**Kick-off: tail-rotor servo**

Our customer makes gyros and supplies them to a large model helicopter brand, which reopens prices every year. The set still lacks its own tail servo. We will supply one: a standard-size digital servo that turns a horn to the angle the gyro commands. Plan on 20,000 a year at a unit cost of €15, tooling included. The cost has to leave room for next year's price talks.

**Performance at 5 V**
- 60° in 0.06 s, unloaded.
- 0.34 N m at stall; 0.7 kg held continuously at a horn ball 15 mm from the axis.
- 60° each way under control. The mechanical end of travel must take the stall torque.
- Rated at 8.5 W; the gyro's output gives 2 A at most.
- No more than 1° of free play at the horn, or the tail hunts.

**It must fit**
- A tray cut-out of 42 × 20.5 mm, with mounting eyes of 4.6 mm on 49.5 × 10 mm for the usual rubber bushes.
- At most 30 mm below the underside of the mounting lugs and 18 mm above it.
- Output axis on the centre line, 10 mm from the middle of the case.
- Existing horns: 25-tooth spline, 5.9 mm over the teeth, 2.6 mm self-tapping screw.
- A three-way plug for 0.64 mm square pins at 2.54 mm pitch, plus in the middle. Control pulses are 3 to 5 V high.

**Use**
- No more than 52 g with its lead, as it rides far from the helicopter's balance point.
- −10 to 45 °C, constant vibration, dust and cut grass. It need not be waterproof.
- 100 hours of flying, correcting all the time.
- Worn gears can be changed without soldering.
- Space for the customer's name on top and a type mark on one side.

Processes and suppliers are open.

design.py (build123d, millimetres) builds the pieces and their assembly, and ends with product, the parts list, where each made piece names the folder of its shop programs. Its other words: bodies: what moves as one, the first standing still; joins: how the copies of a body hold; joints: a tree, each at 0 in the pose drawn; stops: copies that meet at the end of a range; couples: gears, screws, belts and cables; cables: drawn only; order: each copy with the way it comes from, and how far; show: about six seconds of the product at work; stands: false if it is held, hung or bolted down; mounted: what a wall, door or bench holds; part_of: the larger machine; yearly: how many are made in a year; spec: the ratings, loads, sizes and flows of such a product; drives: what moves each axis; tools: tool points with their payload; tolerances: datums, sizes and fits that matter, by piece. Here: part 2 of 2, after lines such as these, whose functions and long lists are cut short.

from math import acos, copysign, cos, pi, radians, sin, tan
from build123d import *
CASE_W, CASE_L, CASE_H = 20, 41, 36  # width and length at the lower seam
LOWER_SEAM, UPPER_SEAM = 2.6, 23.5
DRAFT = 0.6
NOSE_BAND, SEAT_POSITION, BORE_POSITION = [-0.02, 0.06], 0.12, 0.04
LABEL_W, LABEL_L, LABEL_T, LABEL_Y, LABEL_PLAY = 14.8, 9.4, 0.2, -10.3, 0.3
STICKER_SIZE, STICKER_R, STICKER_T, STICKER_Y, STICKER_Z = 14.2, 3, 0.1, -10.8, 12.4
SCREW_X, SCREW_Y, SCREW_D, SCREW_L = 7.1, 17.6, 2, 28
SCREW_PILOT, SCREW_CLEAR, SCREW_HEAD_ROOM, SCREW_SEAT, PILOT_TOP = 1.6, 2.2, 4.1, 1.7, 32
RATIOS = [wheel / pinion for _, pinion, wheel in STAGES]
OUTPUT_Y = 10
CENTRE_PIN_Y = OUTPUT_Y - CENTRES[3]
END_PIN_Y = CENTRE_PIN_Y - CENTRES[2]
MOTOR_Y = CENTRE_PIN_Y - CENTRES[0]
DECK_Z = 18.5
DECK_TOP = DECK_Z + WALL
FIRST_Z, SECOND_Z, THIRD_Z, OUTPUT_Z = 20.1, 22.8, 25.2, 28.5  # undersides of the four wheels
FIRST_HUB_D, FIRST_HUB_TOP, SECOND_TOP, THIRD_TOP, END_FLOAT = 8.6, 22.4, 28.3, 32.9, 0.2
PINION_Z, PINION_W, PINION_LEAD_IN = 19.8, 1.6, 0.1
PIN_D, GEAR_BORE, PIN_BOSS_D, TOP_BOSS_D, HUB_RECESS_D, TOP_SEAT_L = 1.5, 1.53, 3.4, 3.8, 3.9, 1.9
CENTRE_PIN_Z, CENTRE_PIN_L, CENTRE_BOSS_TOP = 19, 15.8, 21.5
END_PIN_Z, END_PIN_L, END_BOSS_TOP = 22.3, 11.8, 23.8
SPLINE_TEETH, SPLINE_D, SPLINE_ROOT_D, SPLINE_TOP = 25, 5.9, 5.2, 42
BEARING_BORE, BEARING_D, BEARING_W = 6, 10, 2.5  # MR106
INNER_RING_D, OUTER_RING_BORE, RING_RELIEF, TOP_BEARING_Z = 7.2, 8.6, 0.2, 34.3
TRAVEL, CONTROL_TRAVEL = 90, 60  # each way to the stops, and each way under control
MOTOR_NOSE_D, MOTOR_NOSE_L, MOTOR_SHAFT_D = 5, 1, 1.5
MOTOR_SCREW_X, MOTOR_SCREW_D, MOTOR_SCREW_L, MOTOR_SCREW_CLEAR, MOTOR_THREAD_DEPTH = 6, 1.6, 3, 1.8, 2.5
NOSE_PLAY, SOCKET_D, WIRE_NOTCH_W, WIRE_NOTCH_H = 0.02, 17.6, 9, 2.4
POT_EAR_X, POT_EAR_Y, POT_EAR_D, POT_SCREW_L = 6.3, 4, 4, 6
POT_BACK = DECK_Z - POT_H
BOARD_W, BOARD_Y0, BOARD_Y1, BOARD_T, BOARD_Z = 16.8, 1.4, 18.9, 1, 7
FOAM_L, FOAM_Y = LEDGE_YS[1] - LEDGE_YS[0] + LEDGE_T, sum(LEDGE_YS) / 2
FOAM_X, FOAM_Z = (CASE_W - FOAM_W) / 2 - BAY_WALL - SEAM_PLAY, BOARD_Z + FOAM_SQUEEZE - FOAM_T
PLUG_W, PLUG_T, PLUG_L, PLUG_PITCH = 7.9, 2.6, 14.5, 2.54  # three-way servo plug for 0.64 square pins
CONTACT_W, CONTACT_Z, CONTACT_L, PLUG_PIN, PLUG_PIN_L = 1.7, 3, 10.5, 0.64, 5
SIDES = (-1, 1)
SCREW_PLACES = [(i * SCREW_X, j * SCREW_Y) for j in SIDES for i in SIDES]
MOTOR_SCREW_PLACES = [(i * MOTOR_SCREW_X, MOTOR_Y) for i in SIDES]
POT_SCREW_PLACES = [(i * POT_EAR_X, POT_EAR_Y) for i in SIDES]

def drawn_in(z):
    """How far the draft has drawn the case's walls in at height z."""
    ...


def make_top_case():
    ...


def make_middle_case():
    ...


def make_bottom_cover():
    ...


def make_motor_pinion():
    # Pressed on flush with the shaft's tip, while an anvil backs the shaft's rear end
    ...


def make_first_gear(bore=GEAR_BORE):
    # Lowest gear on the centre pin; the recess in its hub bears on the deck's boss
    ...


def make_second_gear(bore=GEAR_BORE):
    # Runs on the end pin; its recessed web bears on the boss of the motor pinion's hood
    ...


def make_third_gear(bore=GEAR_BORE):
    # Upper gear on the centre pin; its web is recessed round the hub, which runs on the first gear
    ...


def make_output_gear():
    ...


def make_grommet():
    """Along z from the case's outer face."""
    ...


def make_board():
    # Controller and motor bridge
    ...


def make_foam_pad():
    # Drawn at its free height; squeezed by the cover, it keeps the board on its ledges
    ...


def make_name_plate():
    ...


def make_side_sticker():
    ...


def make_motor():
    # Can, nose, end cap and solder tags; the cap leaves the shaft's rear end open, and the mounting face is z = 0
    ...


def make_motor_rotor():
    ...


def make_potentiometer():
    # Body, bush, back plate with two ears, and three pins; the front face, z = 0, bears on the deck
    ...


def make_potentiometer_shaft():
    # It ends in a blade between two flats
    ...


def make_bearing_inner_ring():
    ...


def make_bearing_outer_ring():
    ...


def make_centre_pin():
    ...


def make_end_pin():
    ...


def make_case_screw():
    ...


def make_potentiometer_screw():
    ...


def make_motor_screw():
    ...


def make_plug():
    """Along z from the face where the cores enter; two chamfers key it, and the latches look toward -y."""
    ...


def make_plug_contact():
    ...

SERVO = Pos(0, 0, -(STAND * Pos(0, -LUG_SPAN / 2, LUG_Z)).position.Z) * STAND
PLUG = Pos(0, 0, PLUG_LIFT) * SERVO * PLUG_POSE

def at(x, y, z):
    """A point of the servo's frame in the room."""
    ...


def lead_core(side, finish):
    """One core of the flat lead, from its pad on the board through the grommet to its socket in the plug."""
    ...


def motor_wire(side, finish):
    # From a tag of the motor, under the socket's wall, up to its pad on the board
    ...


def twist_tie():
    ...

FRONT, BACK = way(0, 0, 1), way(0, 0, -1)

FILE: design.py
if __name__ == "__main__":
    inner_ring, outer_ring, foam_pad = make_bearing_inner_ring(), make_bearing_outer_ring(), make_foam_pad()
    case_screw, pot_screw, motor_screw = make_case_screw(), make_potentiometer_screw(), make_motor_screw()
    assembly = Compound(children=[
        SERVO * make_middle_case(),  # Middle case-1
        SERVO * make_top_case(),  # Top case-1
        SERVO * make_bottom_cover(),  # Bottom cover-1
        SERVO * Pos(0, MOTOR_Y, DECK_Z) * make_motor(),  # Motor-1
        SERVO * Pos(0, MOTOR_Y, DECK_Z) * make_motor_rotor(),  # Motor rotor-1
        SERVO * Pos(0, MOTOR_Y, PINION_Z) * make_motor_pinion(),  # Motor pinion-1
        *[SERVO * Pos(x, y, DECK_TOP) * motor_screw for x, y in MOTOR_SCREW_PLACES],  # Motor screw
        SERVO * Pos(0, CENTRE_PIN_Y, CENTRE_PIN_Z) * make_centre_pin(),  # Centre pin-1
        SERVO * Pos(0, END_PIN_Y, END_PIN_Z) * make_end_pin(),  # End pin-1
        SERVO * Pos(0, CENTRE_PIN_Y, FIRST_Z) * make_first_gear(),  # First gear-1
        SERVO * Pos(0, END_PIN_Y, SECOND_Z) * make_second_gear(),  # Second gear-1
        SERVO * Pos(0, CENTRE_PIN_Y, THIRD_Z) * make_third_gear(),  # Third gear-1
        SERVO * Pos(0, OUTPUT_Y, OUTPUT_Z) * make_output_gear(),  # Output gear-1
        *[SERVO * Pos(0, OUTPUT_Y, z) * inner_ring for z in (OUTPUT_Z, TOP_BEARING_Z)],  # Bearing inner ring
        *[SERVO * Pos(0, OUTPUT_Y, z) * outer_ring for z in (OUTPUT_Z, TOP_BEARING_Z)],  # Bearing outer ring
        SERVO * Pos(0, OUTPUT_Y, DECK_Z) * make_potentiometer(),  # Potentiometer-1
        SERVO * Pos(0, OUTPUT_Y, DECK_Z) * make_potentiometer_shaft(),  # Potentiometer shaft-1
        *[SERVO * Pos(x, y, POT_BACK) * Rot(180, 0, 0) * pot_screw for x, y in POT_SCREW_PLACES],  # Potentiometer screw
        SERVO * Pos(0, 0, BOARD_Z) * make_board(),  # Board-1
        *[SERVO * Pos(i * FOAM_X, FOAM_Y, FOAM_Z) * foam_pad for i in SIDES],  # Foam pad
        SERVO * Pos(0, CASE_L / 2, LOWER_SEAM) * Rot(-90, 0, 0) * make_grommet(),  # Grommet-1
        *[SERVO * Pos(x, y, SCREW_SEAT) * Rot(180, 0, 0) * case_screw for x, y in SCREW_PLACES],  # Case screw
        SERVO * Pos(0, LABEL_Y, CASE_H - LABEL_T) * make_name_plate(),  # Name plate-1
        SERVO * Pos(CASE_W / 2 - drawn_in(STICKER_Z), STICKER_Y, STICKER_Z) * Rot(0, 90 - DRAFT, 0) * make_side_sticker(),  # Side sticker-1
        PLUG * make_plug(),  # Plug-1
        *[PLUG * Pos(i * PLUG_PITCH, 0, CONTACT_Z) * make_plug_contact() for i in (-1, 0, 1)],  # Plug contact
    ])

MOTOR = f"coreless DC motor 1717, shaft {MOTOR_SHAFT_D} open at the rear, 5 V, 21000 rpm, 4.6 mN m and 2.1 A stalled without a limit"
POTENTIOMETER = "servo potentiometer 5 kOhm, 13 mm, 220 degrees"
BEARING = "ball bearing MR106 6x10x2.5"
LEAD_PLUG = "three-way receiver plug, 2.54 pitch, 5 V 3 A, with crimp terminals"
CASE_BLACK = "#1c1c24 plastic"

product = {
    "name": "Digital tail-rotor servo, standard size",
    "yearly": 20000,
    "pieces": {
        "Top case": {"folder": "top_case", "material": "PA6-GF30", "finish": CASE_BLACK},
        "Middle case": {"folder": "middle_case", "material": "PA6-GF30", "finish": CASE_BLACK},
        "Bottom cover": {"folder": "bottom_cover", "material": "PA6-GF30", "finish": CASE_BLACK},
        "Motor pinion": {"folder": "motor_pinion", "material": "brass C360", "finish": "brass"},
        "First gear": {"folder": "first_gear", "material": "acetal (POM)", "finish": "white plastic"},
        "Second gear": {"folder": "second_gear", "material": "PA6-GF30", "finish": "black plastic"},
        "Third gear": {"folder": "third_gear", "material": "PA6-GF30", "finish": "black plastic"},
        "Output gear": {"folder": "output_gear", "material": "PA6-GF30", "finish": "black plastic"},
        "Grommet": {"folder": "grommet", "material": "rubber NBR", "finish": "black rubber"},
        "Board": {"folder": "board", "material": "FR4", "finish": "green plastic"},
        "Foam pad": {"folder": "foam_pad", "material": "foam", "finish": "black rubber"},
        "Name plate": {"folder": "name_plate", "material": "PET", "finish": "#2a56a0 plastic"},
        "Side sticker": {"folder": "side_sticker", "material": "PET", "finish": "clear"},
        "Motor": {"bought": MOTOR, "material": "steel", "finish": "nickel", "grams": 17.7,
                  "threads": [{"male": False, "d": MOTOR_SCREW_D, "pitch": 0.35, "from": [i * MOTOR_SCREW_X, 0, 0], "to": [i * MOTOR_SCREW_X, 0, -MOTOR_THREAD_DEPTH]} for i in SIDES]},
        "Motor rotor": {"bought": MOTOR, "material": "steel", "finish": "steel", "grams": 0.3},
        "Potentiometer": {"bought": POTENTIOMETER, "material": "PBT-GF30", "finish": "dark grey plastic", "grams": 1.8},
        "Potentiometer shaft": {"bought": POTENTIOMETER, "material": "brass", "finish": "brass", "grams": 1.1},
        "Bearing inner ring": {"bought": BEARING, "material": "bearing steel 100Cr6", "finish": "steel", "grams": 0.2},
        "Bearing outer ring": {"bought": BEARING, "material": "bearing steel 100Cr6", "finish": "steel", "grams": 0.4},
        "Centre pin": {"bought": f"hardened and ground needle roller DIN 5402-3 {PIN_D}x{CENTRE_PIN_L}", "material": "bearing steel 100Cr6", "finish": "steel", "grams": 0.22},
        "End pin": {"bought": f"hardened and ground needle roller DIN 5402-3 {PIN_D}x{END_PIN_L}", "material": "bearing steel 100Cr6", "finish": "steel", "grams": 0.16},
        "Motor screw": {"bought": f"ISO7045 M{MOTOR_SCREW_D}x{MOTOR_SCREW_L}"},
        "Potentiometer screw": {"bought": f"TAPPING {SCREW_D}x{POT_SCREW_L}"},
        "Case screw": {"bought": f"TAPPING {SCREW_D}x{SCREW_L}"},
        "Plug": {"bought": LEAD_PLUG, "material": "PA6", "finish": "#2f7fe8 plastic", "grams": 0.2},
        "Plug contact": {"bought": LEAD_PLUG, "material": "brass", "finish": "tin", "grams": 0.15},
    },
    "bodies": {
        "case": ["Middle case-1", "Top case-1", "Bottom cover-1"],
        "output": ["Output gear-1", "Bearing outer ring-1", "Bearing inner ring-2", "Potentiometer shaft-1"],
        "third gear": ["Third gear-1"],
        "second gear": ["Second gear-1"],
        "first gear": ["First gear-1"],
        "rotor": ["Motor rotor-1", "Motor pinion-1"],
    },
    "joins": [
        ["Motor pinion-1", "Motor rotor-1", "press"],
        ["Bearing outer ring-1", "Output gear-1", "press"],
        ["Bearing inner ring-2", "Output gear-1", "press"],
        ["Bearing inner ring-1", "Middle case-1", "press"],
        ["Bearing outer ring-2", "Top case-1", "press"],
        *[[pin, case, "press"] for pin in ("Centre pin-1", "End pin-1") for case in ("Middle case-1", "Top case-1")],
        ["Potentiometer-1", "Board-1", "solder"],
        # Thread locker on the motor's screws; pads and labels are self-adhesive.
        *[[f"Motor screw-{k}", "Motor-1", "glue"] for k in (1, 2)],
        *[[f"Foam pad-{k}", "Bottom cover-1", "glue"] for k in (1, 2)],
        ["Name plate-1", "Top case-1", "glue"],
        ["Side sticker-1", "Middle case-1", "glue"],
    ],
    # The first mesh: the motor's bore lies true to the centre pin's seat, and the gear's bore to its teeth, by which the reaming jig holds it.
    "tolerances": {
        "Middle case": {"datums": [[0, MOTOR_Y - MOTOR_NOSE_D, DECK_Z], [0, CENTRE_PIN_Y, DECK_TOP], [0, OUTPUT_Y + BEARING_BORE / 2, OUTPUT_Z + BEARING_W / 2]],
                        "features": [{"at": [0, MOTOR_Y, DECK_Z + MOTOR_NOSE_L], "d": MOTOR_NOSE_D + NOSE_PLAY, "size": NOSE_BAND, "position": SEAT_POSITION},
                                     {"at": [0, CENTRE_PIN_Y, DECK_TOP], "position": SEAT_POSITION}]},
        "First gear": {"features": [{"at": [0, 0, FIRST_HUB_TOP - FIRST_Z], "size": "H7", "position": BORE_POSITION}]},
    },
    # The output's range is that between its stops; the control pulse uses CONTROL_TRAVEL of it.
    "joints": [
        {"name": "output", "type": "hinge", "on": "case", "moves": "output", "at": at(0, OUTPUT_Y, TOP_BEARING_Z), "axis": FRONT, "range": [-TRAVEL, TRAVEL]},
        {"name": "third gear", "type": "hinge", "on": "case", "moves": "third gear", "at": at(0, CENTRE_PIN_Y, THIRD_Z), "axis": FRONT},
        {"name": "second gear", "type": "hinge", "on": "case", "moves": "second gear", "at": at(0, END_PIN_Y, SECOND_Z), "axis": FRONT},
        {"name": "first gear", "type": "hinge", "on": "case", "moves": "first gear", "at": at(0, CENTRE_PIN_Y, FIRST_HUB_TOP), "axis": FRONT},
        {"name": "rotor", "type": "hinge", "on": "case", "moves": "rotor", "at": at(0, MOTOR_Y, DECK_Z), "axis": FRONT},
    ],
    "stops": [{"joint": "output", "at": i * TRAVEL, "between": ["Output gear-1", "Top case-1"]} for i in SIDES],
    "couples": [
        {"follows": "third gear", "drive": "output", "ratio": -RATIOS[3], "between": ["Third gear-1", "Output gear-1"]},
        {"follows": "second gear", "drive": "third gear", "ratio": -RATIOS[2], "between": ["Second gear-1", "Third gear-1"]},
        {"follows": "first gear", "drive": "second gear", "ratio": -RATIOS[1], "between": ["First gear-1", "Second gear-1"]},
        {"follows": "rotor", "drive": "first gear", "ratio": -RATIOS[0], "between": ["Motor pinion-1", "First gear-1"]},
    ],
    # 114.4 to 1 at 72 %: 21000 rpm give 0.054 s for 60 degrees before the gears' drag.
    # 4.2 mN m, all that the current limit allows at stall, give 0.34 N m; 1.4 mN m lasting give 0.11 N m.
    # Teeth and bores leave the output 1.3 degrees of play.
    "drives": [{"joint": "output", "by": ["Motor-1", "Motor rotor-1"], "rated": 0.11, "peak": 0.34, "speed": 1101, "brake": False}],
    # The load hangs on the ball of the user's horn, 15 from the axis.
    "tools": [{"on": "Output gear-1", "at": at(15, OUTPUT_Y, SPLINE_TOP), "payload_kg": 0.7}],
    # Supply: 5 V from the gyro, 1.7 A at stall, by the plug and the red and black cores (AWG 24) to J1 on the board.
    # Current limit: sensing resistor R1 in that rail, ahead of the bridge's capacitor C1. U1 holds the draw to 1.7 A, and to 0.19 A after a second's stall.
    # Logic: 4.9 V, 10 mA, from that rail through an RC filter, for the controller U1 and the potentiometer.
    # Motor: MOSFET bridge Q1 to Q4 (12 A each), from J2 by two AWG 26 wires to its tags.
    # Potentiometer: its three pins are soldered in the board; the wiper goes to an analogue input of U1.
    # Control pulse: 3 to 5 V, white core to J1, through a resistor to U1's comparator. There is no brake, stop button or fan; the receiver's switch cuts the supply.
    "cables": [
        lead_core(1, "black plastic"),
        lead_core(0, "#d0203a plastic"),
        lead_core(-1, "white plastic"),
        motor_wire(1, "red plastic"),
        motor_wire(-1, "blue plastic"),
        twist_tie(),
    ],
    "order": [
        {"put": ["Middle case-1"]},
        {"group": "motor", "steps": [{"put": ["Motor-1", "Motor rotor-1"]}, {"put": ["Motor pinion-1"], "from": FRONT, "travel": 6}]},
        {"put": ["@motor"], "from": BACK, "travel": 25},
        {"put": ["Motor screw-1", "Motor screw-2"], "from": FRONT, "travel": 16},
        # The gears go in with grease, the output gear at neutral.
        {"put": ["Centre pin-1", "End pin-1"], "from": FRONT, "travel": 16},
        {"put": ["First gear-1"], "from": FRONT, "travel": 16},
        {"put": ["Second gear-1"], "from": FRONT, "travel": 14},
        {"put": ["Third gear-1"], "from": FRONT, "travel": 12},
        {"group": "output", "steps": [
            {"put": ["Output gear-1"]},
            {"put": ["Bearing inner ring-1", "Bearing outer ring-1"], "from": BACK, "travel": 6},
            {"put": ["Bearing inner ring-2", "Bearing outer ring-2"], "from": FRONT, "travel": 10}]},
        {"put": ["@output"], "from": FRONT, "travel": 10},
        {"put": ["Top case-1"], "from": FRONT, "travel": 22},
        # With the top case lying in a nest, the potentiometer is pushed in by its back, at mid-travel, so that its ears take no force.
        {"put": ["Potentiometer-1", "Potentiometer shaft-1"], "from": BACK, "travel": 35},
        {"put": ["Potentiometer screw-1", "Potentiometer screw-2"], "from": BACK, "travel": 22},
        {"put": ["Board-1"], "from": BACK, "travel": 10},
        {"put": ["Grommet-1"], "from": BACK, "travel": 6},
        {"put": ["Plug-1", "Plug contact-1", "Plug contact-2", "Plug contact-3"], "from": [0, 0, 1], "travel": 20},
        {"group": "cover", "steps": [{"put": ["Bottom cover-1"]}, {"put": ["Foam pad-1", "Foam pad-2"], "from": FRONT, "travel": 10}]},
        {"put": ["@cover"], "from": BACK, "travel": 12},
        {"put": [f"Case screw-{k}" for k in range(1, 5)], "from": BACK, "travel": 32},
        {"put": ["Name plate-1"], "from": FRONT, "travel": 8},
        {"put": ["Side sticker-1"], "from": [1, 0, 0], "travel": 8},
    ],
    "show": [
        {"move": {"output": CONTROL_TRAVEL}, "seconds": 1},
        {"move": {"output": -CONTROL_TRAVEL}, "seconds": 1.6},
        {"move": {"output": CONTROL_TRAVEL}, "seconds": 1.2},
        {"move": {"output": -25}, "seconds": 0.8},
        {"move": {"output": 15}, "seconds": 0.5},
        {"move": {"output": -8}, "seconds": 0.4},
        {"move": {"output": 0}, "seconds": 0.4},
    ],
    "stands": False,
    "mounted": ["Top case-1"],
    "part_of": "model helicopter",
    "spec": {"grams": 46, "volts": 5, "watts": 8.5, "loads": [{"joint": "output", "newton_metres": 0.34}]},
}
